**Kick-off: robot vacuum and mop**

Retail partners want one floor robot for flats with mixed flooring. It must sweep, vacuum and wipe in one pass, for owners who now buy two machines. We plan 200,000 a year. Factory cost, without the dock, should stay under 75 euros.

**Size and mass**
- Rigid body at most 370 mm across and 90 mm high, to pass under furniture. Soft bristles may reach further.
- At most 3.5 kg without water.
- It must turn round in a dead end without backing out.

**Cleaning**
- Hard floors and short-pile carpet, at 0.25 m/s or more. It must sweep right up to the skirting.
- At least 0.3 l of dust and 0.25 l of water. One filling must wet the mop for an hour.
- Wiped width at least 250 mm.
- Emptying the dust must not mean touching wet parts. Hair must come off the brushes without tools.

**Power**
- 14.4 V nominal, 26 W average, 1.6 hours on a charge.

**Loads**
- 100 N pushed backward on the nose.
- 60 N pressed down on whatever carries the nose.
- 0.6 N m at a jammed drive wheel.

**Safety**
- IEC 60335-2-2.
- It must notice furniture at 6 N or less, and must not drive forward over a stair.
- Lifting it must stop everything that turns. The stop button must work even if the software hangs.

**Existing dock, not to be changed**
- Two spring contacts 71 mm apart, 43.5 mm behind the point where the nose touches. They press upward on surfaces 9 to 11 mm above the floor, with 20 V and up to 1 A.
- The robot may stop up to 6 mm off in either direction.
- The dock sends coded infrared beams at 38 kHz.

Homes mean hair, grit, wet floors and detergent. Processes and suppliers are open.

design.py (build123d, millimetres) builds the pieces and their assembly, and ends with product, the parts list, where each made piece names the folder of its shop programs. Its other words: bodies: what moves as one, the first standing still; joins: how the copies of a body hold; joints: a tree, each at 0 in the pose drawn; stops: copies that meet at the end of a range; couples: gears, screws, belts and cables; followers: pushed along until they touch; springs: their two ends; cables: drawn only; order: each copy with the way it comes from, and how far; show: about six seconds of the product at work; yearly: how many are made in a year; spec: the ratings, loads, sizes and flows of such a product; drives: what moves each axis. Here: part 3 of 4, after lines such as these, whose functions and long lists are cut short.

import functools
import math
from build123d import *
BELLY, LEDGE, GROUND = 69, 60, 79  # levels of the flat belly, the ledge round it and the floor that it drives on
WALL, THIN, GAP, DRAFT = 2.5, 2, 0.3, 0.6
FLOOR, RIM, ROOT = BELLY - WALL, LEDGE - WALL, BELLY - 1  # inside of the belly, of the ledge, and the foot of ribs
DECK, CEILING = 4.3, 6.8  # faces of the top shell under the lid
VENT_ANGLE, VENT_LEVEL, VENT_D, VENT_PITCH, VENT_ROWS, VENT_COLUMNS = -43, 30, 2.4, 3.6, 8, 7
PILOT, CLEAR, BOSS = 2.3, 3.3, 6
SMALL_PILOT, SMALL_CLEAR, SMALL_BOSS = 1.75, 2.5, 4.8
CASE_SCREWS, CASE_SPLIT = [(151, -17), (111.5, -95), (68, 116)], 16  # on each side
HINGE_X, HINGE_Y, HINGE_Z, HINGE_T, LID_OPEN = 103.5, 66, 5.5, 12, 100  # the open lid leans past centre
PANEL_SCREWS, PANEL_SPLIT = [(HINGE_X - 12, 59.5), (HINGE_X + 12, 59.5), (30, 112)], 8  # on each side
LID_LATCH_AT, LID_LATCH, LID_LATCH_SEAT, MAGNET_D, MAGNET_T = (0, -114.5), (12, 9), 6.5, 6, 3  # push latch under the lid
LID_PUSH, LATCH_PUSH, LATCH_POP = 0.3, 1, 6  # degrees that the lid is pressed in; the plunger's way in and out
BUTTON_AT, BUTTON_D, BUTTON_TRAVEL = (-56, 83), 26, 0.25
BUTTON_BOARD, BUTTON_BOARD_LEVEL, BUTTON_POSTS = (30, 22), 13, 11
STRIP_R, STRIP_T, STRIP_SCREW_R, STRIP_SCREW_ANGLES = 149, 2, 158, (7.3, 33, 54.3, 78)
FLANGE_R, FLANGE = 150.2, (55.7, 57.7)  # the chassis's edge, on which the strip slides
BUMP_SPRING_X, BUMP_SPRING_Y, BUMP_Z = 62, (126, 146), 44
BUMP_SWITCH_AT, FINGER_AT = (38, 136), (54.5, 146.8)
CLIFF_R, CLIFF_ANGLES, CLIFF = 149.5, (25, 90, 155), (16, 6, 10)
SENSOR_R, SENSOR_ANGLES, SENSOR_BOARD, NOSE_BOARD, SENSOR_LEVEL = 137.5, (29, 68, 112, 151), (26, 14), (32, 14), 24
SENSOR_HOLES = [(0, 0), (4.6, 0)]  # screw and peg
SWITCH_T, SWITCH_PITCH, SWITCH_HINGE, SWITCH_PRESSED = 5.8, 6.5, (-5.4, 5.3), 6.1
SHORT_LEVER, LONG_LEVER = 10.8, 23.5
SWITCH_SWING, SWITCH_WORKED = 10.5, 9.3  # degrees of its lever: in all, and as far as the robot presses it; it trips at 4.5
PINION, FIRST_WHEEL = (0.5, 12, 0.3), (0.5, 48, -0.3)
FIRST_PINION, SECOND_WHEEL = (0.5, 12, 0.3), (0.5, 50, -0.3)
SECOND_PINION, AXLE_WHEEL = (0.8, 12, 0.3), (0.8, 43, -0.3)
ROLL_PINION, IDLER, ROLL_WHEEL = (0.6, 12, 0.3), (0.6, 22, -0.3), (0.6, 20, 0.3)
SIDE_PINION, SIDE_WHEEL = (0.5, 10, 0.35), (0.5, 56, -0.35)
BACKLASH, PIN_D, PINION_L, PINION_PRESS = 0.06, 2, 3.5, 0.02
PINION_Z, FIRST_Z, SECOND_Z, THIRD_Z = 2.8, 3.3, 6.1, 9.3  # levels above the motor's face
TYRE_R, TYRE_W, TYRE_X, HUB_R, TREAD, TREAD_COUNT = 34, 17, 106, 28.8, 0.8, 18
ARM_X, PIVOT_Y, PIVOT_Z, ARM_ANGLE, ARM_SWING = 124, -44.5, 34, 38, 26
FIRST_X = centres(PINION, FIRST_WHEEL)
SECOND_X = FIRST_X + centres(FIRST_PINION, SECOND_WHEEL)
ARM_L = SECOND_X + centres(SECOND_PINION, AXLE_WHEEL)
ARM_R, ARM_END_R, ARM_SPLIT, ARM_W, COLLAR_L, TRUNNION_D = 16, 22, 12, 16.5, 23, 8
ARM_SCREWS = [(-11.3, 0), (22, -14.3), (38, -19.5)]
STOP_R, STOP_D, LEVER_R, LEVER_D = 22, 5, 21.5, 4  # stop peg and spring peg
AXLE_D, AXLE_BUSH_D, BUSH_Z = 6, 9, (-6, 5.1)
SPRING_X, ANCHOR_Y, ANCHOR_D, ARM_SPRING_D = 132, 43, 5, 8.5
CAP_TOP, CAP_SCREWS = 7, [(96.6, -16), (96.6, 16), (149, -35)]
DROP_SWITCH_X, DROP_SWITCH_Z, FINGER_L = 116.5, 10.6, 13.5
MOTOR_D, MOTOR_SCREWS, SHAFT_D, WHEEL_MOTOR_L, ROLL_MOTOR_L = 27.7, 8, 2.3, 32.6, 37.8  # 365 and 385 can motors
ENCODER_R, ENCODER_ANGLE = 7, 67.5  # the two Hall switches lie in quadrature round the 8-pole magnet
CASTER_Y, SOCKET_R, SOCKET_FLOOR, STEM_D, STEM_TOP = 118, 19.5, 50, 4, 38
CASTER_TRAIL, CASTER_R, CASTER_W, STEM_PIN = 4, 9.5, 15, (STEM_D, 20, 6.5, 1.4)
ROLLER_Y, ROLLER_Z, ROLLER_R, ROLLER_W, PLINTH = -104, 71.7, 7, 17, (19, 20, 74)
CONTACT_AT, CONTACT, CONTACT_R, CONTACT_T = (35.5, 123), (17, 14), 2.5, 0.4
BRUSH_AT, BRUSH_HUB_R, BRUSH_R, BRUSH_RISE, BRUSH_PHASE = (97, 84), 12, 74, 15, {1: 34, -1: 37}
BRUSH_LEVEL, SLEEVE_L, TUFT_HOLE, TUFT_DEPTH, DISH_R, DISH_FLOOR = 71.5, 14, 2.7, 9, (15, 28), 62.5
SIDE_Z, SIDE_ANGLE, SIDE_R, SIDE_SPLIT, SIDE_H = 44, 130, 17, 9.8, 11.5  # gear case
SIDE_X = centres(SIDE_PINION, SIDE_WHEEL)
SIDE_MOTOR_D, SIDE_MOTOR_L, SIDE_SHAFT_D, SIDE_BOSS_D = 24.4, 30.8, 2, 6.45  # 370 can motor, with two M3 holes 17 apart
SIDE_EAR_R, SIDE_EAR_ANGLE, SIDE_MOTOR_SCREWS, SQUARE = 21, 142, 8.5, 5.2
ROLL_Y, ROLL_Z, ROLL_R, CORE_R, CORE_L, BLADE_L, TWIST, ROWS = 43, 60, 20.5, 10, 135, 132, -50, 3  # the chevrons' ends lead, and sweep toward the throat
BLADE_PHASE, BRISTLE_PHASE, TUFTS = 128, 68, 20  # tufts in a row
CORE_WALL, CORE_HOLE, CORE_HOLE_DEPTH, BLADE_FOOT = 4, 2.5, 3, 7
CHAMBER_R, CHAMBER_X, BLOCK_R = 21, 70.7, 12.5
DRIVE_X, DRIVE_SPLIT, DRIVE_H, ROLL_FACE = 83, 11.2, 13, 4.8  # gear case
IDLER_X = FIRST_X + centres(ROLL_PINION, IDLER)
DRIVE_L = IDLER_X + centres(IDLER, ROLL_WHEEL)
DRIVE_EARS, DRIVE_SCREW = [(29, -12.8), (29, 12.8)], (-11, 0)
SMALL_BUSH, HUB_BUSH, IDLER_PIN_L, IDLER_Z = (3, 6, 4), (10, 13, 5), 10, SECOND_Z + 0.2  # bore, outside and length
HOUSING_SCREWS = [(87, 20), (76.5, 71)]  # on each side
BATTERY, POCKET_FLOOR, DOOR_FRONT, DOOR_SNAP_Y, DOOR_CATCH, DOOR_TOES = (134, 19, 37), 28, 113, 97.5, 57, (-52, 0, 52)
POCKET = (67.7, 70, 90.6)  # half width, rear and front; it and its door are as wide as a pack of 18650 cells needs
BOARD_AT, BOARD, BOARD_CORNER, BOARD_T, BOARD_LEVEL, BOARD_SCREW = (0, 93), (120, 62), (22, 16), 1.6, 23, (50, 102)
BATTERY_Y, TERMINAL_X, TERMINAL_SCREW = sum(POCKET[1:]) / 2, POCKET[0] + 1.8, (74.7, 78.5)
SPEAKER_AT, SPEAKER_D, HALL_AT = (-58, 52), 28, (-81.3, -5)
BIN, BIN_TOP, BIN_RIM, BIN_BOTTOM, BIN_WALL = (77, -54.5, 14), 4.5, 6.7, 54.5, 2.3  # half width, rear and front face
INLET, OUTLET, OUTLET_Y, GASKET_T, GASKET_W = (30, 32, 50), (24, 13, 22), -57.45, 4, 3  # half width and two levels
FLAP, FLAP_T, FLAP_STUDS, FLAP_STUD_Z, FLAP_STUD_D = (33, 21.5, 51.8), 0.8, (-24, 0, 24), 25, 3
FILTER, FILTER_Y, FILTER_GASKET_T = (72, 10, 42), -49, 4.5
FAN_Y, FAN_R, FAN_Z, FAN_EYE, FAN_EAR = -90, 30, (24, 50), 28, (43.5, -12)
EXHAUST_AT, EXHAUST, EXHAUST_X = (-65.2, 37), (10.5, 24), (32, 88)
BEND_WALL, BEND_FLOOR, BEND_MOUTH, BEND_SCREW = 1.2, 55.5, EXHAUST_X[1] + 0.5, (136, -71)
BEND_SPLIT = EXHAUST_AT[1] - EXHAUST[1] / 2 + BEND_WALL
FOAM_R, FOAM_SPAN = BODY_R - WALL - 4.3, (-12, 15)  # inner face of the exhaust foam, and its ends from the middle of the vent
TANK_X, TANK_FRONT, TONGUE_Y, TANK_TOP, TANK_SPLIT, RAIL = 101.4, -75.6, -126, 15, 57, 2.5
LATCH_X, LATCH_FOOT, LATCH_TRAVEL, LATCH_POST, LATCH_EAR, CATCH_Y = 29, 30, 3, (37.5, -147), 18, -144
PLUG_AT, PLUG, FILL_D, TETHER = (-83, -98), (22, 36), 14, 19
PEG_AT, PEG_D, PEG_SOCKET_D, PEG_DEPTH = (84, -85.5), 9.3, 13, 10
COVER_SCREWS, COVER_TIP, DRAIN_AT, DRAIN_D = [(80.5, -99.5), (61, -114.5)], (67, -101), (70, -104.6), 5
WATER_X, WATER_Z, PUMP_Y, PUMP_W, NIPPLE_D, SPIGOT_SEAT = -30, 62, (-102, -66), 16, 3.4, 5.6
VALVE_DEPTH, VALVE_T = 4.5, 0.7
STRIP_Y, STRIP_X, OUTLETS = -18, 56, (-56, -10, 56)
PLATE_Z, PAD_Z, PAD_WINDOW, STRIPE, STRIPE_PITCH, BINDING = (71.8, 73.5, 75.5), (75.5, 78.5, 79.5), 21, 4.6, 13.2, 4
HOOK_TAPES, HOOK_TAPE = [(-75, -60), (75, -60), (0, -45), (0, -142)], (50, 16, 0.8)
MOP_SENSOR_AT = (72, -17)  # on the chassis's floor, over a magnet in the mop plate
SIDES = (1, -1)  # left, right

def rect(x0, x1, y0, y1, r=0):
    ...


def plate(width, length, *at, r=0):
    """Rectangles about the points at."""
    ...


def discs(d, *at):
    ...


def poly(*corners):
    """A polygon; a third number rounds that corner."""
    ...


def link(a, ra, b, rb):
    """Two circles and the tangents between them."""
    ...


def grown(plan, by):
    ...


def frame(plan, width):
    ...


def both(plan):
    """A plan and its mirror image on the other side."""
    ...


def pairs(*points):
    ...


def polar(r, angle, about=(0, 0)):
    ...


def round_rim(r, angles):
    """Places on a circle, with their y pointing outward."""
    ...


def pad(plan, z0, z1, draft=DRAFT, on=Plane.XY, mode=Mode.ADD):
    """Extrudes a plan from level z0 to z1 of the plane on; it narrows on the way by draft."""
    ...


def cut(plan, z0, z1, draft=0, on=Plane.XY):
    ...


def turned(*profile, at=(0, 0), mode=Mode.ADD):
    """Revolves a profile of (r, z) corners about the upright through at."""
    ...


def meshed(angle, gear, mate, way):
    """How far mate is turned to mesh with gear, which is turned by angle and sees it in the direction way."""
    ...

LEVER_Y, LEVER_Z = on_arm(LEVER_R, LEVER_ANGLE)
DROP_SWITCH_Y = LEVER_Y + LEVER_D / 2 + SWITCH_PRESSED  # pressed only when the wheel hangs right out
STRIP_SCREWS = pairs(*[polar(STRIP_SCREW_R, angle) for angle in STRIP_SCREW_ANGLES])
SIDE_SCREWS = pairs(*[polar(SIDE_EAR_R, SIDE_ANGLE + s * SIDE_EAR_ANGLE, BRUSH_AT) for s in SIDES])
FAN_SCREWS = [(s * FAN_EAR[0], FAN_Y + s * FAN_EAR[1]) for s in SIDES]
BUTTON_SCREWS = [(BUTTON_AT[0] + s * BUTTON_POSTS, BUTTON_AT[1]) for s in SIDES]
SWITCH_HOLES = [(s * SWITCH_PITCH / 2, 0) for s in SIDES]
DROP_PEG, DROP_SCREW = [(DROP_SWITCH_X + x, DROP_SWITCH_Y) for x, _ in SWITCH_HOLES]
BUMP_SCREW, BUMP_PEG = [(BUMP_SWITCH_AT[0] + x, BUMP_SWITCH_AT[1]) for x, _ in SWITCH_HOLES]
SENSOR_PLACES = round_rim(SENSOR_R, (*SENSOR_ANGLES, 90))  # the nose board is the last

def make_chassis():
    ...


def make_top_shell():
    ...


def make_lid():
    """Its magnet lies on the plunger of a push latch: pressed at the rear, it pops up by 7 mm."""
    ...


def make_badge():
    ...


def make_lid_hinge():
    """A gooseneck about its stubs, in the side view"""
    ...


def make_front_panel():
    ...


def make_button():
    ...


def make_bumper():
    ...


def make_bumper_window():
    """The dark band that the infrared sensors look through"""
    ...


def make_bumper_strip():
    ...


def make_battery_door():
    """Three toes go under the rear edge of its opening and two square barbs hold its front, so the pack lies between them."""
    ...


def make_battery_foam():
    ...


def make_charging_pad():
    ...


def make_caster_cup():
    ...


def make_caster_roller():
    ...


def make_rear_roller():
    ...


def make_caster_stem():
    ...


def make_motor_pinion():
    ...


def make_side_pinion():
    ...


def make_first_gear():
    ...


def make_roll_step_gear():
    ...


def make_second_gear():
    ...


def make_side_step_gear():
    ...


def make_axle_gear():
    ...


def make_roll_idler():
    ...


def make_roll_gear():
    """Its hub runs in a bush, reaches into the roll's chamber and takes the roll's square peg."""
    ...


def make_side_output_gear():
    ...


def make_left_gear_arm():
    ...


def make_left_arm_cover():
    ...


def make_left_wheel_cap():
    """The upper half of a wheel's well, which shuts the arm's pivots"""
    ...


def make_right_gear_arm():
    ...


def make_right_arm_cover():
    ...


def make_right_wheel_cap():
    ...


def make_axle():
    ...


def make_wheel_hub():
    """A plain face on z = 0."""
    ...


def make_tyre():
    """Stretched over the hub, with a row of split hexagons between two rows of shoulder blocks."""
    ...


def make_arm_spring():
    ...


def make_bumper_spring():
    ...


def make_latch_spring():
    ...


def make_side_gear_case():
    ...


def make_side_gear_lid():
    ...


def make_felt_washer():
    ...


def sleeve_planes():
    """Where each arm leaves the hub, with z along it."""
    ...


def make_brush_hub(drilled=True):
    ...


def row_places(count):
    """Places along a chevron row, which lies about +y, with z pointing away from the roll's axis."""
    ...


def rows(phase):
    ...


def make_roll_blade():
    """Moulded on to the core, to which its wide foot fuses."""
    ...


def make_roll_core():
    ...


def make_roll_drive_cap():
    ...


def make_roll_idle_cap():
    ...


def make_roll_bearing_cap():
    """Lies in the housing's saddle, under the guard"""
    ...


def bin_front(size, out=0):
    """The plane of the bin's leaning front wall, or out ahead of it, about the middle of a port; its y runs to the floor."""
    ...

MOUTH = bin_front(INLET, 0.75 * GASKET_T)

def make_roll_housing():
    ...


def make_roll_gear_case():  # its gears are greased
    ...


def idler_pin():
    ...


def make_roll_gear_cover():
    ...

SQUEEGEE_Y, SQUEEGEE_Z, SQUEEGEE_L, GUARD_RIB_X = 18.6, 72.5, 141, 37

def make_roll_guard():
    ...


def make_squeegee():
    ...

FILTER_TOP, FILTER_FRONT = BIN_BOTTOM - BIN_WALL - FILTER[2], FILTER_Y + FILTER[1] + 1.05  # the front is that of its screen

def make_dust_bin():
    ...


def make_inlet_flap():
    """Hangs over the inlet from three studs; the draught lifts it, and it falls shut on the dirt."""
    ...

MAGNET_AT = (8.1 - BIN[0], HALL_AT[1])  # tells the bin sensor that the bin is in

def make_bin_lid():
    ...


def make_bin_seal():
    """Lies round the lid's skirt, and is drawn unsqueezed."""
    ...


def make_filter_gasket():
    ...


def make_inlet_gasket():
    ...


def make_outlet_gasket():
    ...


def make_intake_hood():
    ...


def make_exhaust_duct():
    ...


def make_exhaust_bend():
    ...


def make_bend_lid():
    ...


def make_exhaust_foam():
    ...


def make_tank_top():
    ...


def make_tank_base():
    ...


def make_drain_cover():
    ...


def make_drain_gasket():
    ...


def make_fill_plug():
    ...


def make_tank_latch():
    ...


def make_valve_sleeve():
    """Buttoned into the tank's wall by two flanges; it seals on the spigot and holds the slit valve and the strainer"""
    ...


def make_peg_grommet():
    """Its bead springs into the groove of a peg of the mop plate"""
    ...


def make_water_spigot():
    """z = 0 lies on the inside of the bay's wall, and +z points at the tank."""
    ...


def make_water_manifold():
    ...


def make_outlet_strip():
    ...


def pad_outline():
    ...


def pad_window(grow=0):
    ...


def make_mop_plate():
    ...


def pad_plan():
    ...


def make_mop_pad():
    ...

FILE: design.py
def make_pad_ribs():
    """Raised terry ribs that scrub, joined by a border under the bindings."""
    with BuildSketch() as valleys:
        with Locations(Location((0, -80), (0, 0, 45))):
            with GridLocations(1, STRIPE_PITCH, 1, 22):
                Rectangle(400, STRIPE_PITCH - STRIPE)
        add(grown(pad_outline(), 0.2 - BINDING) - pad_window(BINDING - 0.2), mode=Mode.INTERSECT)
    with BuildPart() as ribs:
        pad(pad_plan() - [face for face in valleys.faces() if face.area > 80], *PAD_Z[1:], 0)
    return ribs.part


# Boards, bare, with their parts on +z
BOARD_SIDE = [(BOARD[0] / 2, -BOARD[1] / 2), (BOARD[0] / 2, BOARD[1] / 2 - BOARD_CORNER[1]), (BOARD[0] / 2 - BOARD_CORNER[0], BOARD[1] / 2)]
BOARD_OUTLINE = [(s * x, y) for s in SIDES for x, y in BOARD_SIDE[::s]]
BOARD_HOLES = pairs((BOARD_SCREW[0], BOARD_SCREW[1] - BOARD_AT[1]))
SMALL_BOARD_T, SENSOR_SHIFT = 1.2, 1.5
TACT_LEGS = [(x, y) for x in (-3.25, 3.25) for y in (-2.25, 2.25)]


def make_main_board():
    with BuildPart() as board:
        pad(poly(*BOARD_OUTLINE) - discs(3.2, *BOARD_HOLES), 0, BOARD_T, 0)
    return board.part


def make_button_board():
    with BuildPart() as board:
        pad(plate(*BUTTON_BOARD, (0, -4)) - discs(2.4, *pairs((BUTTON_POSTS, 0))) - discs(1.1, *TACT_LEGS), 0, SMALL_BOARD_T, 0)
    return board.part


def infrared_board(size):
    with BuildPart() as board:
        pad(plate(*size, (0, SENSOR_SHIFT)) - discs(2.4, SENSOR_HOLES[0]) - discs(2, SENSOR_HOLES[1]), 0, SMALL_BOARD_T, 0)
    return board.part


def make_sensor_board():
    return infrared_board(SENSOR_BOARD)


def make_nose_board():
    return infrared_board(NOSE_BOARD)


# Bought parts
def screw(d, length, head_d, head, point):
    with BuildPart() as part:
        tip = [(0.1 * d, -length), (d / 2, 0.8 * d - length)] if point else [(d / 2 - 0.12 * d, -length), (d / 2, 0.12 * d - length)]
        turned((0, -length), *tip, (d / 2, 0), (head_d / 2, 0), (head_d / 2, 0.55 * head), (0.32 * head_d, head), (0, head))
        cut(plate(0.52 * head_d, 0.12 * head_d) + plate(0.12 * head_d, 0.52 * head_d), head, 0.45 * head)
    return part.part


def tapping(d, length):
    return screw(d, length, round(1.9 * d, 1), 0.83 * d, True)


def dowel(d, length):
    with BuildPart() as pin:
        pad(discs(d), 0, length, 0)
        chamfer(pin.edges().filter_by(GeomType.CIRCLE), d / 10)
    return pin.part


def bush(bore, outer, length):
    with BuildPart() as sleeve:
        pad(discs(outer) - discs(bore + 0.04), 0, length, 0)
        chamfer(sleeve.edges().filter_by(GeomType.CIRCLE), 0.2)
    return sleeve.part


def can_motor(d, length, boss_d, shaft_d, screws, thread):
    """Front face on z = 0, tapped holes and terminals along y."""
    with BuildPart() as motor:
        turned((0, 0), (d / 2, 0, 0.9), (d / 2, 4 - length), (d / 2 - 0.5, 4 - length), (d / 2 - 0.5, -length), (0, -length))
        pad(discs(boss_d), 0, THIN, 0)
        pad(discs(7), -length, -length - 1.2, 0)
        pad(plate(2.6, 0.5, (0, d / 3), (0, -d / 3)), -length, -length - 3.2, 0)
        cut(discs(shaft_d + 0.04), THIN, -length - 2)
        cut(discs(thread, (0, screws), (0, -screws)), 0, -3.5)
    return motor.part


def motor_shaft(d, length, front, knurl=0):
    """knurl: how much thicker a straight knurl makes it under the pinion."""
    with BuildPart() as shaft:
        pad(discs(d), -length, front, 0)
        chamfer(shaft.edges().filter_by(GeomType.CIRCLE), 0.2)
        if knurl:
            pad(discs(d + knurl), front - PINION_L, front - 0.3, 0)
    return shaft.part


def make_encoder_board():
    with BuildPart() as board:
        pad(discs(MOTOR_D - 1) - discs(7.4) - plate(2.7, 0.6, (0, MOTOR_D / 3), (0, -MOTOR_D / 3)), 0, -1.2, 0)
        for s in SIDES:
            pad(Rot(0, 0, s * ENCODER_ANGLE / 2) * plate(1.5, 4, (-ENCODER_R, 0)), -1.2, -4.6, 0)  # Hall switch
        pad(rect(7, 12, -5.3, 5.3), -1.2, -5.2, 0)  # keyed socket, six poles
        cut(rect(9, 12, -4.6, 4.6), -1.9, -4.5)
    return board.part


def make_encoder_magnet():
    with BuildPart() as magnet:
        pad(discs(11) - discs(SHAFT_D - PINION_PRESS), 0, -3, 0)
    return magnet.part


def make_switch_case():
    with BuildPart() as case:
        pad(rect(-6.4, 6.4, -1.5, 5, 0.4) - discs(2, *SWITCH_HOLES), 0, SWITCH_T, 0)
        cut(discs(1.3, SWITCH_HINGE) + rect(-2.8, -0.2, 2.2, 5), 1.2, SWITCH_T - 1.2)
        pad(plate(0.5, 3.5, *[(x, -3.25) for x in (-5.08, 0, 5.08)]), 2.3, 3.5, 0)
    return case.part


def switch_lever(length):
    with BuildPart() as lever:
        pad(Location((*SWITCH_HINGE, 0), (0, 0, 12.5)) * (discs(1.2) + rect(0, length, -0.15, 0.15)), 1.3, SWITCH_T - 1.3, 0)
        pad(rect(-2.3, -0.7, 4, 6), 2.1, 3.7, 0)
    return lever.part


def make_tact_case():
    with BuildPart() as case:
        pad(plate(6, 6), 0, 3.5, 0)
        pad(plate(0.7, 0.5, *TACT_LEGS), 1.5, -2.3, 0)
        cut(discs(3.5), 3.5, 1.5)
        cut(discs(4.4), 2.6, 1.5)
    return case.part


def make_tact_plunger():
    with BuildPart() as plunger:
        pad(discs(4.3), 1.5 + BUTTON_TRAVEL, 2.6, 0)
        pad(discs(3.4), 2.6, 5.5, 0)
        pad(plate(2.4, 2.4), 5.5, 7.3, 0)
    return plunger.part


def make_lid_latch():
    """The case of a push latch, whose flange lies on z = 0 and whose barbs spring out under the panel; its heart cam and spring are not drawn"""
    half = LID_LATCH[0] / 2
    with BuildPart() as case:
        pad(plate(LID_LATCH[0] + 2.2, LID_LATCH[1] + 2.2), -1, 0, 0)
        pad(plate(*LID_LATCH), 0, 16, 0)
        pad(both(poly((half, THIN + 0.05), (half + 0.6, THIN + 0.05), (half, THIN + 4))), -2, 2, 0, Plane.XZ)
        cut(discs(7.1), -1, 1)
        cut(plate(10.4, 7.4), 1, 2 + LATCH_POP + LATCH_PUSH)
    return case.part


def make_lid_latch_plunger():
    with BuildPart() as plunger:
        pad(discs(7), DECK - LID_LATCH_SEAT, 1 + LATCH_POP, 0)
        pad(plate(10.2, 7.2), 1 + LATCH_POP, 2 + LATCH_POP, 0)
    return plunger.part


def make_blower():
    """Scroll, outlet, ears and the motor with its driver, about the fan's axis."""
    top, bottom = FAN_Z
    outlet = plate(*EXHAUST, (EXHAUST_AT[0] - FAN_Y, EXHAUST_AT[1]), r=1.5)
    with BuildPart() as blower:
        turned((0, top), (FAN_R, top, 4), (FAN_R, bottom, 4), (0, bottom))
        pad(outlet, 0, EXHAUST_X[0] + 6, 0, Plane.YZ)
        pad(link(FAN_EAR, 4, (0, 0), 8) + link((-FAN_EAR[0], -FAN_EAR[1]), 4, (0, 0), 8), bottom - THIN, bottom, 0)
        turned((0, top + THIN), (FAN_R - THIN, top + THIN, 2), (FAN_R - THIN, bottom - THIN, 2), (0, bottom - THIN), mode=Mode.SUBTRACT)
        cut(grown(outlet, -1), 0, EXHAUST_X[0] + 6, on=Plane.YZ)
        cut(discs(FAN_EYE), top, top + THIN)
        pad(discs(30), bottom, bottom + 7, 0)
        pad(discs(36), bottom + 7, bottom + 8.4, 0)
        pad(rect(-5, 5, 11, 17), bottom + 8.4, bottom + 12, 0)  # keyed socket, four poles
        cut(rect(-4.3, 4.3, 14, 17), bottom + 9, bottom + 11.4)
        cut(discs(3.04), bottom - THIN, bottom + 6)
        cut(discs(CLEAR, FAN_EAR, (-FAN_EAR[0], -FAN_EAR[1])), bottom - THIN, bottom)
    return blower.part


def make_impeller():
    top, bottom = FAN_Z[0] + 3, FAN_Z[1] - 8
    with BuildPart() as impeller:
        pad(discs(46), bottom - 1.2, bottom, 0)
        pad(discs(46) - discs(FAN_EYE - 2), top, top + 1, 0)
        with PolarLocations(0, 9):
            pad(poly((11, 0), (17, 3), (21, 8.5), (20.2, 9), (16.4, 3.8), (10.6, 0.9)), top + 1, bottom - 1.2, 0)
        pad(discs(8), bottom - 5, FAN_Z[1] - THIN - 0.1, 0)
        pad(discs(3), bottom, FAN_Z[1] + 5.9, 0)
    return impeller.part


def make_filter():
    width, depth, height = FILTER
    pleats = [(-width / 2 + 2 + k * (width - 4) / 34, 1.2 + (depth - 2.4) * (k % 2)) for k in range(35)]
    with BuildPart() as cartridge:
        pad(frame(rect(-width / 2, width / 2, 0, height), 2.4), 0, -depth, 0, Plane.XZ)
        pad(poly(*[(x, y - 0.7) for x, y in pleats], *[(x, y + 0.7) for x, y in pleats[::-1]]), 1, height - 1, 0)
    return cartridge.part


def make_filter_screen():
    width, _, height = FILTER
    with BuildSketch() as holes:
        with Locations((0, height / 2)):
            with GridLocations(10.8, 9.8, 6, 4):
                Rectangle(9.8, 8.8)
    with BuildPart() as screen:
        pad(rect(-width / 2, width / 2, 0, height) - holes.sketch, 0, -1, 0, Plane.XZ)
    return screen.part


def make_battery():
    length, width, height = BATTERY
    with BuildPart() as pack:
        pad(rect(-width / 2, width / 2, 0, height, 8), -length / 2, length / 2, 0, Plane.YZ)
        fillet(pack.faces().filter_by(Plane.YZ).edges(), 1)
    return pack.part


def make_battery_terminals():
    """A block with an ear for its screw; the pack slides down past its three spring fingers, which are drawn pressed."""
    top, ear = POCKET_FLOOR - THIN, (TERMINAL_SCREW[0], TERMINAL_SCREW[1] - BATTERY_Y)
    with BuildPart() as block:
        pad(rect(POCKET[0], 2 * TERMINAL_X - POCKET[0], -4.2, 4.2), top, POCKET_FLOOR + 9.8, 0)
        pad(link((TERMINAL_X + 1, 0), 2.5, ear, 2.8) - discs(SMALL_CLEAR, ear), top, POCKET_FLOOR, 0)
        finger = poly((POCKET[0], top + 4), (BATTERY[0] / 2, top + 5), (BATTERY[0] / 2, top + 8), (POCKET[0], top + 11))
        for y in (-2.5, 0, 2.5):
            pad(finger, y - 0.6, y + 0.6, 0, Plane.XZ)
    return block.part


def make_pump():
    """Along y, with its nipples on the origin's line."""
    rear, front = PUMP_Y
    with BuildPart() as pump:
        pad(rect(-PUMP_W / 2, PUMP_W / 2, FLOOR - WATER_Z - PUMP_W, FLOOR - WATER_Z, 1), -rear, -front, 0, Plane.XZ)
        pad(discs(NIPPLE_D), 6 - rear, -front - 6, 0, Plane.XZ)
        cut(discs(1.6), 6 - rear, -front - 6, on=Plane.XZ)
        pad(plate(2, 0.5, (front - 2, -7), (front - 2, -9.5)), -PUMP_W / 2, -PUMP_W / 2 - 2.5, 0, Plane.YZ)  # terminals
    return pump.part


def hose(length):
    with BuildPart() as tube:  # silicone tube 5 x 3, drawn as stretched over its nipples
        pad(discs(5.2) - discs(NIPPLE_D - 0.2), 0, length, 0)
    return tube.part


def make_slit_valve():
    with BuildPart() as disc:
        pad(discs(4.4) - plate(2.2, 0.8), 0, VALVE_T, 0)  # its slit is shut until the pump draws, and is drawn open
    return disc.part


def make_strainer():
    with BuildPart() as mesh:
        pad(discs(4.4) - discs(0.7, (0, 0), *[polar(0.95, 60 * k) for k in range(6)]), 0, 0.8, 0)
    return mesh.part


def make_speaker():
    with BuildPart() as speaker:
        turned((0, 1.6), (SPEAKER_D / 2 - 2, 0.6), (SPEAKER_D / 2 - 2, 0), (SPEAKER_D / 2, 0), (SPEAKER_D / 2, 2.2), (11, 3.1), (6.7, 3.1), (6.7, 5), (0, 5))
        pad(plate(3.4, 5, (-8.9, 0)), 3.1, 3.8, 0)  # terminals
    return speaker.part


def make_cliff_sensor():
    with BuildPart() as sensor:
        pad(plate(*CLIFF[:2]), 0, -CLIFF[2], 0)
        pad(discs(3.4, *pairs((3.5, 0))), 0, 1.6, 10)  # emitter and receiver
    return sensor.part


def slab(width, length, height):
    with BuildPart() as part:
        pad(plate(width, length), 0, height, 0)
    return part.part


def make_magnet():
    with BuildPart() as magnet:
        pad(discs(MAGNET_D), 0, MAGNET_T, 0)
    return magnet.part


def tuft(d, foot, neck, tip, spread):
    """A knot of diameter d between the levels foot and neck, from which bristles fan out to the level tip."""
    with BuildPart() as bristles:
        pad(discs(d), foot, neck, 0)
        for x, y in [(0, 0), *[polar(1, 60 * k) for k in range(6)]]:
            root, end = Vector(0.7 * x * d / 3, 0.7 * y * d / 3, neck - 0.5), Vector(spread[0] * x, spread[1] * y, tip)
            add(Solid.extrude(Pos(root) * plate(d / 3, 0.3 * d).face(), end - root))
    return bristles.part


def make_side_tuft():
    """Nylon bristles in a ferrule, along z from the hub's rim."""
    length = (BRUSH_R - BRUSH_HUB_R) / math.cos(math.radians(BRUSH_RISE))
    return tuft(TUFT_HOLE + 0.3, SLEEVE_L - TUFT_DEPTH, SLEEVE_L + 1, length, (3.2, 1.5))


def make_roll_tuft():
    """Nylon bristles folded round a flat wire anchor, whose ends cut into the wall of the core's hole; along z from the roll's axis."""
    foot = CORE_R - CORE_HOLE_DEPTH
    knot = tuft(CORE_HOLE + 0.06, foot, CORE_R + 1, ROLL_R - 0.1, (2.6, 1.4))
    with BuildPart() as anchored:
        add(knot)
        pad(plate(CORE_HOLE + 0.7, 0.25), foot + 0.5, foot + 1.5, 0)  # the anchor
    return anchored.part


def make_pad_binding():
    with BuildPart() as tape:
        pad(frame(pad_outline(), 0.6), PAD_Z[0], PAD_Z[2], 0)
        pad(frame(pad_outline(), BINDING), PAD_Z[2], PAD_Z[2] + 0.4, 0)
    return tape.part


def make_window_binding():
    with BuildPart() as tape:
        pad(pad_window(0.6) - pad_window(), PAD_Z[0], PAD_Z[2], 0)
        pad(pad_window(BINDING) - pad_window(), PAD_Z[2], PAD_Z[2] + 0.4, 0)
    return tape.part


# Places of the copies
def at(x, y, z, turn=0):
    return Location((x, y, z), (0, 0, turn))


def flipped(x, y, z):
    """Its z points to the top face: a screw that is driven from the top side, a board that carries its parts there."""
    return Location((x, y, z), (0, 180, 0))


def aimed(origin, way, x_dir=(0, 0, 1)):
    return Plane(origin, x_dir=x_dir, z_dir=way).location


HERE = Location()
ARM = {s: aimed((s * ARM_X, PIVOT_Y, PIVOT_Z), (s, 0, 0), (0, *polar(1, ARM_ANGLE))) for s in SIDES}
SIDE = {s: at(s * BRUSH_AT[0], BRUSH_AT[1], SIDE_Z, 90 + s * (SIDE_ANGLE - 90)) for s in SIDES}
BRUSH = {s: at(s * BRUSH_AT[0], BRUSH_AT[1], 0, BRUSH_PHASE[s]) for s in SIDES}
DRIVE = aimed((DRIVE_X, ROLL_Y, ROLL_Z - DRIVE_L), (1, 0, 0))
ROLL = aimed((0, ROLL_Y, ROLL_Z), (1, 0, 0))
CASTER = at(0, CASTER_Y, 0)
SWITCHES = [*[at(s * DROP_SWITCH_X, DROP_SWITCH_Y, DROP_SWITCH_Z, 180) for s in SIDES],
            at(*BUMP_SWITCH_AT, BUMP_Z - SWITCH_T / 2), flipped(-BUMP_SWITCH_AT[0], BUMP_SWITCH_AT[1], BUMP_Z + SWITCH_T / 2)]
PRESSED = (SWITCH_WORKED, SWITCH_WORKED, 0, 0)  # with the wheels hanging out, the drop switches are pressed
LEVERS = [place * at(*SWITCH_HINGE, 0, -angle) * Pos(*SWITCH_HINGE).inverse() for place, angle in zip(SWITCHES, PRESSED)]
SENSORS = [place * flipped(0, 0, SENSOR_LEVEL) for place in SENSOR_PLACES]
CLIFFS = [place * at(0, 0, FLANGE[0]) for place in round_rim(CLIFF_R, CLIFF_ANGLES)]
MAIN_BOARD = flipped(*BOARD_AT, BOARD_LEVEL)
SWITCH_BOARD = flipped(*BUTTON_AT, BUTTON_BOARD_LEVEL + SMALL_BOARD_T)
VALVE, BAY_WALL_Y = aimed((WATER_X, TONGUE_Y - 0.4, WATER_Z), (0, -1, 0)), TONGUE_Y + 3.15
SUCTION_HOSE, FEED_HOSE = (BAY_WALL_Y + 0.6, PUMP_Y[0] - 0.2), (PUMP_Y[1] + 0.2, STRIP_Y - 4.4)
VENT_WAY = (*polar(1, VENT_ANGLE), 0)
TUFT_PLACES = [Pos(0, ROLL_Y, ROLL_Z) * row * place for row in rows(BRISTLE_PHASE) for place in row_places(TUFTS)]

# How each gear is turned so that its teeth mesh, from the output back to the motor
SECOND_TURN = meshed(0, AXLE_WHEEL, SECOND_PINION, 180)
FIRST_TURN = meshed(SECOND_TURN, SECOND_WHEEL, FIRST_PINION, 180)
PINION_TURN = meshed(FIRST_TURN, FIRST_WHEEL, PINION, 180)
IDLER_TURN = meshed(0, ROLL_WHEEL, IDLER, 180)
ROLL_STEP_TURN = meshed(IDLER_TURN, IDLER, ROLL_PINION, 180)
ROLL_PINION_TURN = meshed(ROLL_STEP_TURN, FIRST_WHEEL, PINION, 180)
OUTPUT_TURN = {s: BRUSH_PHASE[s] - 90 - s * (SIDE_ANGLE - 90) for s in SIDES}
STEP_TURN = {s: meshed(OUTPUT_TURN[s], SIDE_WHEEL, SIDE_PINION, 0) for s in SIDES}
SIDE_PINION_TURN = {s: meshed(STEP_TURN[s], SIDE_WHEEL, SIDE_PINION, 180) for s in SIDES}

if __name__ == "__main__":
    hinge, charging, sensor_board, cliff = make_lid_hinge(), make_charging_pad(), make_sensor_board(), make_cliff_sensor()
    motor_pinion, first_gear, second_gear, axle_gear = make_motor_pinion(), make_first_gear(), make_second_gear(), make_axle_gear()
    axle, hub, tyre, arm_spring, axle_bush = make_axle(), make_wheel_hub(), make_tyre(), make_arm_spring(), bush(AXLE_D, AXLE_BUSH_D, 4)
    wheel_motor, wheel_shaft = can_motor(MOTOR_D, WHEEL_MOTOR_L, 10, SHAFT_D, MOTOR_SCREWS, 2.5), motor_shaft(SHAFT_D, WHEEL_MOTOR_L + 5, 6.5)
    encoder_board, encoder_magnet = make_encoder_board(), make_encoder_magnet()
    side_case, side_lid = make_side_gear_case(), make_side_gear_lid()
    side_pinion, side_step, side_output = make_side_pinion(), make_side_step_gear(), make_side_output_gear()

    side_motor = can_motor(SIDE_MOTOR_D, SIDE_MOTOR_L, SIDE_BOSS_D, SIDE_SHAFT_D, SIDE_MOTOR_SCREWS, 3)
    side_shaft = motor_shaft(SIDE_SHAFT_D, SIDE_MOTOR_L, 5.8, knurl=0.03)
    brush_hub, side_tuft, felt = make_brush_hub(), make_side_tuft(), make_felt_washer()
    blade, roll_tuft, small_bush = make_roll_blade(), make_roll_tuft(), bush(*SMALL_BUSH)
    switch_case, switch_screw, magnet = make_switch_case(), tapping(1.6, 9), make_magnet()
    short_lever, long_lever = switch_lever(SHORT_LEVER), switch_lever(LONG_LEVER)
    bumper_spring, latch_spring, grommet, hook_tape = make_bumper_spring(), make_latch_spring(), make_peg_grommet(), slab(*HOOK_TAPE)
    case_screw, long_screw, small_screw, cover_screw = tapping(2.9, 9.5), tapping(2.9, 19), tapping(2.2, 6.5), tapping(2.2, 9.5)
    motor_screw, side_motor_screw, latch_screw = screw(2.5, 5, 5, 2.1, False), screw(3, 4, 5.6, 2.4, False), screw(2.2, 6.5, 7, 1.8, True)
    side_pin, first_pin, second_pin = dowel(PIN_D, 10), dowel(PIN_D, 12), dowel(PIN_D, 14)
    assembly = Compound(children=[
        HERE * make_chassis(),  # Chassis-1
        HERE * make_top_shell(),  # Top shell-1
        HERE * make_front_panel(),  # Front panel-1
        HERE * make_lid(),  # Lid-1
        HERE * make_badge(),  # Badge-1
        *[aimed((s * HINGE_X, HINGE_Y, HINGE_Z), (1, 0, 0), (0, 1, 0)) * hinge for s in SIDES],  # Lid hinge
        at(*LID_LATCH_AT, DECK - MAGNET_T) * magnet,  # Lid magnet-1
        at(*LID_LATCH_AT, LID_LATCH_SEAT) * make_lid_latch(),  # Lid latch-1
        at(*LID_LATCH_AT, LID_LATCH_SEAT) * make_lid_latch_plunger(),  # Lid latch plunger-1
        at(*BUTTON_AT, 0) * make_button(),  # Button-1
        HERE * make_bumper(),  # Bumper-1
        HERE * make_bumper_window(),  # Bumper window-1
        HERE * make_bumper_strip(),  # Bumper strip-1
        *[aimed((s * BUMP_SPRING_X, BUMP_SPRING_Y[0], BUMP_Z), (0, 1, 0)) * bumper_spring for s in SIDES],  # Bumper spring
        HERE * make_battery_door(),  # Battery door-1
        at(0, BATTERY_Y, BELLY - THIN - 2.5) * make_battery_foam(),  # Battery foam-1
        *[at(x, y, BELLY) * charging for x, y in pairs(CONTACT_AT)],  # Charging pad

        ARM[1] * make_left_gear_arm(),  # Left gear arm-1
        ARM[-1] * make_right_gear_arm(),  # Right gear arm-1
        ARM[1] * make_left_arm_cover(),  # Left arm cover-1
        ARM[-1] * make_right_arm_cover(),  # Right arm cover-1
        HERE * make_left_wheel_cap(),  # Left wheel cap-1
        HERE * make_right_wheel_cap(),  # Right wheel cap-1
        *[ARM[s] * wheel_motor for s in SIDES],  # Wheel motor
        *[ARM[s] * wheel_shaft for s in SIDES],  # Wheel motor shaft
        *[ARM[s] * at(0, 0, -WHEEL_MOTOR_L) * encoder_board for s in SIDES],  # Encoder board
        *[ARM[s] * at(0, 0, -WHEEL_MOTOR_L - 1.8) * encoder_magnet for s in SIDES],  # Encoder magnet
        *[place * at(0, 0, PINION_Z, turn) * motor_pinion for place, turn in ((ARM[1], PINION_TURN), (ARM[-1], PINION_TURN), (DRIVE, ROLL_PINION_TURN))],  # Motor pinion
        *[ARM[s] * at(FIRST_X, 0, FIRST_Z, FIRST_TURN) * first_gear for s in SIDES],  # First gear
        *[ARM[s] * at(SECOND_X, 0, SECOND_Z, SECOND_TURN) * second_gear for s in SIDES],  # Second gear
        *[ARM[s] * at(ARM_L, 0, THIRD_Z + 0.1) * axle_gear for s in SIDES],  # Axle gear
        *[place * at(FIRST_X, 0, 0.9) * first_pin for place in (ARM[1], ARM[-1], DRIVE)],  # First gear pin
        *[ARM[s] * at(SECOND_X, 0, 1.6) * second_pin for s in SIDES],  # Second gear pin
        *[ARM[s] * at(ARM_L, 0, z) * axle_bush for s in SIDES for z in BUSH_Z],  # Axle bush
        *[ARM[s] * at(ARM_L, 0, THIRD_Z + 3.1) * axle for s in SIDES],  # Axle
        *[ARM[s] * at(ARM_L, 0, TYRE_X - ARM_X) * hub for s in SIDES],  # Wheel hub
        *[ARM[s] * at(ARM_L, 0, TYRE_X - ARM_X) * tyre for s in SIDES],  # Tyre
        *[aimed((s * SPRING_X, LEVER_Y + LEVER_D / 2 + 0.1, LEVER_Z), (0, 1, 0)) * arm_spring for s in SIDES],  # Arm spring
        *[place * switch_case for place in SWITCHES[:2]],  # Microswitch
        *[place * short_lever for place in LEVERS[:2]],  # Microswitch lever
        *[place * switch_case for place in SWITCHES[2:]],  # Bump switch
        *[place * long_lever for place in LEVERS[2:]],  # Bump switch lever

        CASTER * make_caster_cup(),  # Caster cup-1
        flipped(0, CASTER_Y, STEM_TOP - 0.2) * make_caster_stem(),  # Caster stem-1
        aimed((0, CASTER_Y - CASTER_TRAIL, GROUND - CASTER_R), (1, 0, 0)) * make_caster_roller(),  # Caster roller-1
        aimed((-12, CASTER_Y - CASTER_TRAIL, GROUND - CASTER_R), (1, 0, 0)) * dowel(PIN_D, 24),  # Caster pin-1
        aimed((0, ROLLER_Y, ROLLER_Z), (1, 0, 0)) * make_rear_roller(),  # Rear roller-1
        aimed((-14, ROLLER_Y, ROLLER_Z), (1, 0, 0)) * dowel(PIN_D, 28),  # Roller pin-1

        *[SIDE[s] * side_case for s in SIDES],  # Side gear case
        *[SIDE[s] * side_lid for s in SIDES],  # Side gear lid
        *[SIDE[s] * side_motor for s in SIDES],  # Side motor
        *[SIDE[s] * side_shaft for s in SIDES],  # Side motor shaft
        *[SIDE[s] * at(0, 0, THIN + 0.3, SIDE_PINION_TURN[s]) * side_pinion for s in SIDES],  # Side pinion
        *[SIDE[s] * at(SIDE_X, 0, FIRST_Z - 0.5, STEP_TURN[s]) * side_step for s in SIDES],  # Side step gear
        *[SIDE[s] * at(0, 0, SECOND_Z, OUTPUT_TURN[s]) * side_output for s in SIDES],  # Side output gear
        *[SIDE[s] * at(SIDE_X, 0, 0.8) * side_pin for s in SIDES],  # Side gear pin
        *[BRUSH[s] * at(0, 0, DISH_FLOOR) * felt for s in SIDES],  # Felt washer
        *[BRUSH[s] * brush_hub for s in SIDES],  # Brush hub
        *[BRUSH[s] * place.location * side_tuft for s in SIDES for place in sleeve_planes()],  # Side tuft

        HERE * make_roll_housing(),  # Roll housing-1
        DRIVE * make_roll_gear_case(),  # Roll gear case-1
        DRIVE * make_roll_gear_cover(),  # Roll gear cover-1
        DRIVE * can_motor(MOTOR_D, ROLL_MOTOR_L, 10, SHAFT_D, MOTOR_SCREWS, 2.5),  # Roll motor-1
        DRIVE * motor_shaft(SHAFT_D, ROLL_MOTOR_L, 6.5),  # Roll motor shaft-1
        DRIVE * at(FIRST_X, 0, FIRST_Z, ROLL_STEP_TURN) * make_roll_step_gear(),  # Roll step gear-1
        DRIVE * at(IDLER_X, 0, IDLER_Z, IDLER_TURN) * make_roll_idler(),  # Roll idler-1
        DRIVE * at(IDLER_X, 0, IDLER_Z + ROLL_FACE - GAP - SMALL_BUSH[2]) * small_bush,  # Idler bush-1
        DRIVE * idler_pin(),  # Idler pin-1
        DRIVE * at(DRIVE_L, 0, SECOND_Z - 0.2 - HUB_BUSH[2]) * bush(*HUB_BUSH),  # Roll gear bush-1
        DRIVE * at(DRIVE_L, 0, SECOND_Z) * make_roll_gear(),  # Roll gear-1
        Location((0, ROLL_Y, ROLL_Z), (0, 90, 0)) * make_roll_core(),  # Roll core-1
        ROLL * at(0, 0, CORE_L / 2) * make_roll_drive_cap(),  # Roll drive cap-1
        ROLL * flipped(0, 0, -CORE_L / 2) * make_roll_idle_cap(),  # Roll idle cap-1
        ROLL * flipped(0, 0, 5.2 - CORE_L / 2) * dowel(3, 12),  # Roll pin-1
        aimed((-CHAMBER_X + 0.4, ROLL_Y, ROLL_Z), (-1, 0, 0), (0, -1, 0)) * make_roll_bearing_cap(),  # Roll bearing cap-1
        aimed((-CHAMBER_X + 0.4, ROLL_Y, ROLL_Z), (-1, 0, 0)) * small_bush,  # Roll bush-1
        *[Pos(0, ROLL_Y, ROLL_Z) * row * blade for row in rows(BLADE_PHASE)],  # Roll blade
        *[place * roll_tuft for place in TUFT_PLACES],  # Roll tuft
        HERE * make_roll_guard(),  # Roll guard-1
        at(0, SQUEEGEE_Y, SQUEEGEE_Z) * make_squeegee(),  # Squeegee-1

        HERE * make_dust_bin(),  # Dust bin-1
        bin_front(FLAP, -BIN_WALL).location * make_inlet_flap(),  # Inlet flap-1
        HERE * make_bin_lid(),  # Bin lid-1
        HERE * make_bin_seal(),  # Bin seal-1
        at(0, FILTER_Y, FILTER_TOP) * make_filter(),  # Filter-1
        aimed((0, FILTER_Y + 0.6, FILTER_TOP + FILTER[2] / 2), (0, -1, 0), (1, 0, 0)) * make_filter_gasket(),  # Filter gasket-1
        at(0, FILTER_Y + FILTER[1], FILTER_TOP) * make_filter_screen(),  # Filter screen-1
        at(*MAGNET_AT, BIN_RIM) * magnet,  # Bin magnet-1
        MOUTH.offset(-GASKET_T).location * make_inlet_gasket(),  # Inlet gasket-1
        aimed((0, OUTLET_Y, sum(OUTLET[1:]) / 2), (0, 1, 0), (1, 0, 0)) * make_outlet_gasket(),  # Outlet gasket-1
        HERE * make_intake_hood(),  # Intake hood-1
        at(0, FAN_Y, 0) * make_blower(),  # Blower-1
        at(0, FAN_Y, 0) * make_impeller(),  # Impeller-1
        aimed((EXHAUST_X[0], *EXHAUST_AT), (1, 0, 0), (0, 1, 0)) * make_exhaust_duct(),  # Exhaust duct-1
        HERE * make_exhaust_bend(),  # Exhaust bend-1
        HERE * make_bend_lid(),  # Bend lid-1
        aimed((*polar(FOAM_R, VENT_ANGLE), 0), VENT_WAY, polar(1, VENT_ANGLE + 90)) * make_exhaust_foam(),  # Exhaust foam-1

        HERE * make_tank_top(),  # Tank top-1
        HERE * make_tank_base(),  # Tank base-1
        HERE * make_drain_cover(),  # Drain cover-1
        at(*DRAIN_AT, BELLY - 1.8) * make_drain_gasket(),  # Drain gasket-1
        at(*PLUG_AT, TANK_TOP) * make_fill_plug(),  # Fill plug-1
        HERE * make_tank_latch(),  # Tank latch-1
        *[at(x, y, LATCH_EAR + THIN) * latch_spring for x, y in pairs(LATCH_POST)],  # Latch spring
        VALVE * make_valve_sleeve(),  # Valve sleeve-1
        VALVE * at(0, 0, VALVE_DEPTH) * make_slit_valve(),  # Slit valve-1
        VALVE * at(0, 0, VALVE_DEPTH + VALVE_T) * make_strainer(),  # Strainer-1
        *[at(x, y, BELLY - PEG_DEPTH) * grommet for x, y in pairs(PEG_AT)],  # Peg grommet
        aimed((WATER_X, BAY_WALL_Y, WATER_Z), (0, -1, 0)) * make_water_spigot(),  # Water spigot-1
        aimed((WATER_X, SUCTION_HOSE[0], WATER_Z), (0, 1, 0)) * hose(SUCTION_HOSE[1] - SUCTION_HOSE[0]),  # Suction hose-1
        at(WATER_X, 0, WATER_Z) * make_pump(),  # Pump-1
        aimed((WATER_X, FEED_HOSE[0], WATER_Z), (0, 1, 0)) * hose(FEED_HOSE[1] - FEED_HOSE[0]),  # Feed hose-1
        HERE * make_water_manifold(),  # Water manifold-1
        HERE * make_outlet_strip(),  # Outlet strip-1
        HERE * make_mop_plate(),  # Mop plate-1
        *[at(x, y, PLATE_Z[2] - HOOK_TAPE[2] + 0.2) * hook_tape for x, y in HOOK_TAPES],  # Hook tape
        at(*MOP_SENSOR_AT, PLATE_Z[1] - MAGNET_T) * magnet,  # Mop magnet-1
        HERE * make_mop_pad(),  # Mop pad-1
        HERE * make_pad_ribs(),  # Pad ribs-1
        HERE * make_pad_binding(),  # Pad binding-1
        HERE * make_window_binding(),  # Window binding-1

        at(0, BATTERY_Y, POCKET_FLOOR) * make_battery(),  # Battery-1
        at(0, BATTERY_Y, 0) * make_battery_terminals(),  # Battery terminals-1
        MAIN_BOARD * make_main_board(),  # Main board-1
        SWITCH_BOARD * make_button_board(),  # Button board-1
        SWITCH_BOARD * at(0, 0, SMALL_BOARD_T) * make_tact_case(),  # Start switch-1
        SWITCH_BOARD * at(0, 0, SMALL_BOARD_T) * make_tact_plunger(),  # Start switch plunger-1
        *[place * sensor_board for place in SENSORS[:-1]],  # Sensor board
        SENSORS[-1] * make_nose_board(),  # Nose board-1
        *[place * cliff for place in CLIFFS],  # Cliff sensor
        at(*HALL_AT, CEILING) * slab(2, 12, 10),  # Bin sensor-1
        at(*MOP_SENSOR_AT, FLOOR - 2) * slab(12, 10, 2),  # Mop sensor-1
        at(*SPEAKER_AT, CEILING, 180) * make_speaker(),  # Speaker-1

        *[at(x, y, CASE_SPLIT + THIN) * case_screw for x, y in pairs(*CASE_SCREWS)],  # Case screw
        *[flipped(x, y, PIVOT_Z - THIN) * case_screw for x, y in pairs(*CAP_SCREWS)],  # Cap screw
        *[flipped(x, y, BOARD_LEVEL - BOARD_T) * case_screw for x, y in pairs(BOARD_SCREW)],  # Board screw
        *[flipped(x, y, FAN_Z[1] - THIN) * case_screw for x, y in FAN_SCREWS],  # Blower screw
        *[flipped(x, y, SIDE_Z) * long_screw for x, y in SIDE_SCREWS],  # Side drive screw
        *[DRIVE * at(x, y, DRIVE_H) * long_screw for x, y in DRIVE_EARS],  # Roll drive screw
        *[ARM[s] * at(x, s * y, ARM_SPLIT + 2.3) * cover_screw for s in SIDES for x, y in ARM_SCREWS],  # Arm screw
        DRIVE * at(*DRIVE_SCREW, DRIVE_H) * small_screw,  # Roll cover screw-1
        *[flipped(x, y, ROLL_Z - THIN) * small_screw for x, y in pairs(*HOUSING_SCREWS)],  # Housing screw
        flipped(*TERMINAL_SCREW, POCKET_FLOOR - THIN) * small_screw,  # Terminal screw-1
        flipped(*BEND_SCREW, BEND_SPLIT - BEND_WALL) * small_screw,  # Bend screw-1
        *[at(x, y, DROP_SWITCH_Z + SWITCH_T) * switch_screw for x, y in pairs(DROP_SCREW)],  # Drop switch screw
        *[flipped(x, y, BUMP_Z - SWITCH_T / 2) * switch_screw for x, y in pairs(BUMP_SCREW)],  # Bump switch screw
        *[at(x, y, LEDGE - STRIP_T) * small_screw for x, y in STRIP_SCREWS],  # Strip screw
        *[at(x, y, PANEL_SPLIT + 1.6) * small_screw for x, y in pairs(*PANEL_SCREWS)],  # Panel screw
        *[at(x, y, BUTTON_BOARD_LEVEL + SMALL_BOARD_T) * small_screw for x, y in BUTTON_SCREWS],  # Button screw
        *[place * at(*SENSOR_HOLES[0], SMALL_BOARD_T) * small_screw for place in SENSORS],  # Sensor screw
        *[at(x, y, BELLY + 1.1) * small_screw for x, y in COVER_SCREWS],  # Drain screw
        *[flipped(x, y, LATCH_EAR) * latch_screw for x, y in pairs(LATCH_POST)],  # Latch screw
        *[place * at(0, s * MOTOR_SCREWS, THIN) * motor_screw for place in (ARM[1], ARM[-1], DRIVE) for s in SIDES],  # Motor screw
        *[SIDE[side] * at(0, s * SIDE_MOTOR_SCREWS, THIN) * side_motor_screw for side in SIDES for s in SIDES],  # Side motor screw
    ])


def made(material, finish, *names, **more):
    return {name: {"folder": name.lower().replace(" ", "_"), "material": material, "finish": finish, **more} for name in names}


def bought(what, material, finish, grams, *names, **more):
    return {name: {"bought": what, "material": material, "finish": finish, "grams": grams, **more} for name in names}


def standard(what, *names, finish="zinc steel"):
    return {name: {"bought": what, "finish": finish} for name in names}


def tapped(d, pitch, y):
    return [{"male": False, "d": d, "pitch": pitch, "from": [0, s * y, 0], "to": [0, s * y, -3.5]} for s in SIDES]


def copies(name, *numbers):
    return [f"{name}-{k}" for k in numbers]


def every(name, count):
    return copies(name, *range(1, count + 1))


def point(place, x=0, y=0, z=0):
    return list((place * Pos(x, y, z)).position)


def joint(name, kind, on, moves, where, axis, **more):
    return {"name": name, "type": kind, "on": on, "moves": moves, "at": list(where), "axis": list(axis), **more}


def spins(name, on, where, axis):
    return joint(name, "hinge", on, name, where, axis)


def mesh(follows, drive, follower, driver, wheel, mate):
    """follower has the teeth wheel, and driver the teeth mate."""
    return {"follows": follows, "drive": drive, "ratio": -mate[1] / wheel[1], "between": [follower, driver]}


def put(names, way=None, travel=40, **more):
    return {"put": [names] if isinstance(names, str) else names, **({"from": list(way), "travel": travel} if way else {}), **more}


def group(name, *steps):
    return {"group": name, "steps": list(steps)}


X, Y, Z = (1, 0, 0), (0, 1, 0), (0, 0, 1)
RIGHT, REAR, TOP = (-1, 0, 0), (0, -1, 0), (0, 0, -1)
HANDS = [(1, 1, "left", "Left"), (2, -1, "right", "Right")]  # copy number, side, names
BLACK, GREY, WHITE = "#1c1d1f plastic", "#55565c plastic", "white plastic"
WHEEL_MOTOR, ROLL_MOTOR = "brushed DC motor 365, 14.4 V 6 W, 6000 rpm, two shaft ends", "brushed DC motor 385, 14.4 V 10 W, 9000 rpm"
SIDE_MOTOR, BLOWER = "brushed DC motor 370, 14.4 V 1.5 W, 5400 rpm, knurled shaft", "brushless fan motor with impeller, scroll and driver, 14.4 V 18 W, 15000 rpm"
MICROSWITCH, TACT = "subminiature microswitch with lever, 13 x 6, 3 A", "tactile switch 6 x 6 x 7.3, square head, 1.6 N"
BUMP_SWITCH, PUSH_LATCH = "subminiature microswitch with long lever, 13 x 6, 3 A", "magnetic push-push latch, snap-in 12 x 9, 6 mm stroke, 3 N"

PIECES = {
    **made("ABS", BLACK, "Chassis", "Battery door", "Bumper strip", "Left wheel cap", "Right wheel cap", "Side gear case", "Roll housing",
           "Roll core", "Roll drive cap", "Roll idle cap", "Roll bearing cap", "Intake hood", "Tank top", "Tank base", "Drain cover", "Water manifold",
           "Outlet strip", "Water spigot", "Mop plate", "Badge", "Exhaust bend", "Bend lid"),
    **made("PC-ABS", BLACK, "Top shell", "Bumper", "Tank latch"),
    **made("ABS", GREY, "Lid", "Front panel"),
    **made("PC-ABS", GREY, "Lid hinge"),
    **made("PC", GREY, "Button"),  # smoked, so that its lamp shines through
    **made("ABS", "#3a3836 plastic", "Roll guard"),
    **made("PC", "#08080a plastic", "Bumper window"),
    **made("PC", "clear", "Dust bin", "Bin lid"),
    **made("PA6-GF30", BLACK, "Left gear arm", "Right gear arm", "Left arm cover", "Right arm cover", "Roll gear case", "Roll gear cover"),
    **made("acetal (POM)", WHITE, "First gear", "Axle gear", "Side output gear", "Roll step gear", "Roll gear"),
    **made("PA6", "#e8e2cf plastic", "Second gear", "Side step gear", "Roll idler"),
    **made("acetal (POM)", BLACK, "Caster cup", "Rear roller", "Wheel hub"),
    **made("PA6", BLACK, "Side gear lid"),
    **made("PA6", "#c9cacc plastic", "Caster roller"),
    **made("TPU", "#7d7f7c rubber", "Tyre"),
    **made("TPU", "#62676b plastic", "Brush hub"),
    **made("TPU", "#6fcf2f rubber", "Roll blade"),
    **made("rubber EPDM", "black rubber", "Squeegee", "Exhaust duct", "Peg grommet", "Bin seal", "Inlet flap"),
    **made("silicone", "#c5ccd6 rubber", "Fill plug", "Valve sleeve", "Drain gasket"),
    **made("foam", "#303030 foam", "Inlet gasket", "Outlet gasket", "Filter gasket", "Exhaust foam", "Battery foam"),
    **made("felt", "#b9b4a8 felt", "Felt washer"),
    **made("fabric", "#94979b fabric", "Mop pad"),
    **made("fabric", "#dde3ea fabric", "Pad ribs"),
    **made("brass C360", "brass", "Motor pinion", "Side pinion"),
    **made("cold-heading steel C10C", "zinc steel", "Axle", "Caster stem"),
    **made("spring steel", "steel", "Arm spring", "Bumper spring"),
    **made("stainless steel 304", "stainless steel", "Latch spring"),
    **made("brass C260", "nickel", "Charging pad", set=True),
    **made("FR4", "green", "Main board", "Button board", "Sensor board", "Nose board"),
    **bought(WHEEL_MOTOR, "steel", "zinc steel", 62, "Wheel motor", threads=tapped(2.5, 0.45, MOTOR_SCREWS)),
    **bought(WHEEL_MOTOR, "steel", "steel", 1.5, "Wheel motor shaft"),
    **bought(ROLL_MOTOR, "steel", "zinc steel", 75, "Roll motor", threads=tapped(2.5, 0.45, MOTOR_SCREWS)),
    **bought(ROLL_MOTOR, "steel", "steel", 1.5, "Roll motor shaft"),
    **bought(SIDE_MOTOR, "steel", "zinc steel", 48, "Side motor", threads=tapped(3, 0.5, SIDE_MOTOR_SCREWS)),
    **bought(SIDE_MOTOR, "steel", "steel", 1.2, "Side motor shaft"),
    **bought(BLOWER, "PBT", "#d9dbe2 plastic", 125, "Blower"),
    **bought(BLOWER, "PBT", BLACK, 20, "Impeller"),
    **bought("Hall encoder board for a 365 motor, two channels, 3.3 V", "FR4", "#1f6b3a plastic", 2.5, "Encoder board"),
    **bought("plastic-bonded ferrite encoder magnet 11 x 3, 8 poles", "ferrite", "#2b2b2b plastic", 1.2, "Encoder magnet"),
    **bought(MICROSWITCH, "PBT", BLACK, 0.5, "Microswitch"),
    **bought(MICROSWITCH, "stainless steel 301", "stainless steel", 0.1, "Microswitch lever"),
    **bought(BUMP_SWITCH, "PBT", BLACK, 0.5, "Bump switch"),
    **bought(BUMP_SWITCH, "stainless steel 301", "stainless steel", 0.2, "Bump switch lever"),
    **bought(PUSH_LATCH, "acetal (POM)", BLACK, 1.6, "Lid latch"),
    **bought(PUSH_LATCH, "acetal (POM)", BLACK, 0.9, "Lid latch plunger"),
    **bought(TACT, "PBT", BLACK, 0.25, "Start switch"),
    **bought(TACT, "PBT", WHITE, 0.05, "Start switch plunger"),
    **bought("lithium-ion battery pack 4S1P 18650, 14.4 V 3000 mAh, with protection board and thermistor", "PVC", "#2757c4 plastic", 210, "Battery"),
    **bought("spring battery connector, 3 poles, 5 A, with lead", "PBT", BLACK, 1.5, "Battery terminals"),
    **bought("micro solenoid water pump with check valves, 14.4 V 3 W, 4 ml/min", "PBT", "#d8d8d0 plastic", 36, "Pump"),
    **bought("silicone hose 5 x 3", "silicone", "#e6e9ea rubber", 0.5, "Suction hose", "Feed hose", tube=5),
    **bought("silicone slit valve 4.4, opens at 20 mbar", "silicone", "#e6e9ea rubber", 0.02, "Slit valve"),
    **bought("stainless strainer disc 4.4", "stainless steel 304", "stainless steel", 0.05, "Strainer"),
    **bought("pleated filter cartridge 72 x 42 x 10", "paper", WHITE, 14, "Filter"),
    **bought("nylon mesh screen 72 x 42", "PA6", GREY, 2, "Filter screen"),
    **bought("infrared cliff sensor, emitter and receiver, 3.3 V 20 mA", "PC", "#14101c plastic", 1.5, "Cliff sensor"),
    **bought("omnipolar Hall switch module, 1.5 mT, 3.3 V 2 mA", "FR4", "#1f6b3a plastic", 0.5, "Bin sensor", "Mop sensor"),
    **bought("ferrite disc magnet 6 x 3", "ferrite", "#2b2b2b plastic", 0.4, "Mop magnet"),
    **bought("voice speaker, 28 mm, 8 ohm, 1 W", "steel", "zinc steel", 6, "Speaker"),
    **bought("nylon bristle tuft in a ferrule, 3 x 59", "PA6", "#3b3d40 plastic", 0.4, "Side tuft", flexible=True),
    **bought("nylon bristle tuft with wire anchor, 2.5 x 13.5", "PA6", "#2c2f36 plastic", 0.06, "Roll tuft", flexible=True),
    **bought("self-adhesive hook tape 16 mm", "fabric", "#c8c8c8 fabric", 0.3, "Hook tape"),
    **bought("polyester binding tape 10 mm", "fabric", "#93c04a fabric", 3, "Pad binding"),
    **bought("polyester binding tape 10 mm", "fabric", "#45433f fabric", 0.6, "Window binding"),
    **bought("sintered bronze bush 6 x 9 x 4", "sintered bronze", "bronze", 0.9, "Axle bush"),
    **bought("sintered bronze bush 3 x 6 x 4", "sintered bronze", "bronze", 0.6, "Roll bush", "Idler bush"),
    **bought("sintered bronze bush 10 x 13 x 5", "sintered bronze", "bronze", 1.8, "Roll gear bush"),
    **bought("half-length grooved pin 3 x 12, ISO 8745", "steel", "steel", 0.7, "Roll pin"),
    **bought("flange-head screw for plastics 2.2 x 6.5", "stainless steel 304", "stainless steel", 0.5, "Latch screw",
             threads=[{"male": True, "d": 2.2, "pitch": -1, "from": [0, 0, 0], "to": [0, 0, -6.5]}]),
    **standard("TAPPING 2.9x9.5", "Case screw", "Cap screw", "Board screw", "Blower screw"),
    **standard("TAPPING 2.9x19", "Side drive screw", "Roll drive screw"),
    **standard("TAPPING 2.2x9.5", "Arm screw"),
    **standard("TAPPING 2.2x6.5", "Roll cover screw", "Housing screw", "Panel screw", "Button screw", "Sensor screw", "Terminal screw", "Bend screw"),
    **standard("TAPPING 2.2x6.5", "Strip screw", finish="blackened steel"),
    **standard("TAPPING 2.2x6.5", "Drain screw", finish="stainless steel"),
    **standard("TAPPING 1.6x9", "Drop switch screw", "Bump switch screw"),
    **standard("ISO7045 M2.5x5", "Motor screw"),  # with a locking patch
    **standard("ISO7045 M3x4", "Side motor screw"),  # with a locking patch
    **standard("ISO2338 2x10", "Side gear pin", finish="steel"),
    **standard("ISO2338 2x12", "First gear pin", finish="steel"),
    **standard("ISO2338 2x14", "Second gear pin", finish="steel"),
    **standard("ISO2338 3x10", "Idler pin", finish="steel"),
    **standard("ISO2338 2x24", "Caster pin", finish="stainless steel"),
    **standard("ISO2338 2x28", "Roller pin", finish="stainless steel"),
    **standard("MAGNET 6x3", "Bin magnet", "Lid magnet", finish="nickel"),
}

ROLL_TUFTS = every("Roll tuft", ROWS * TUFTS)
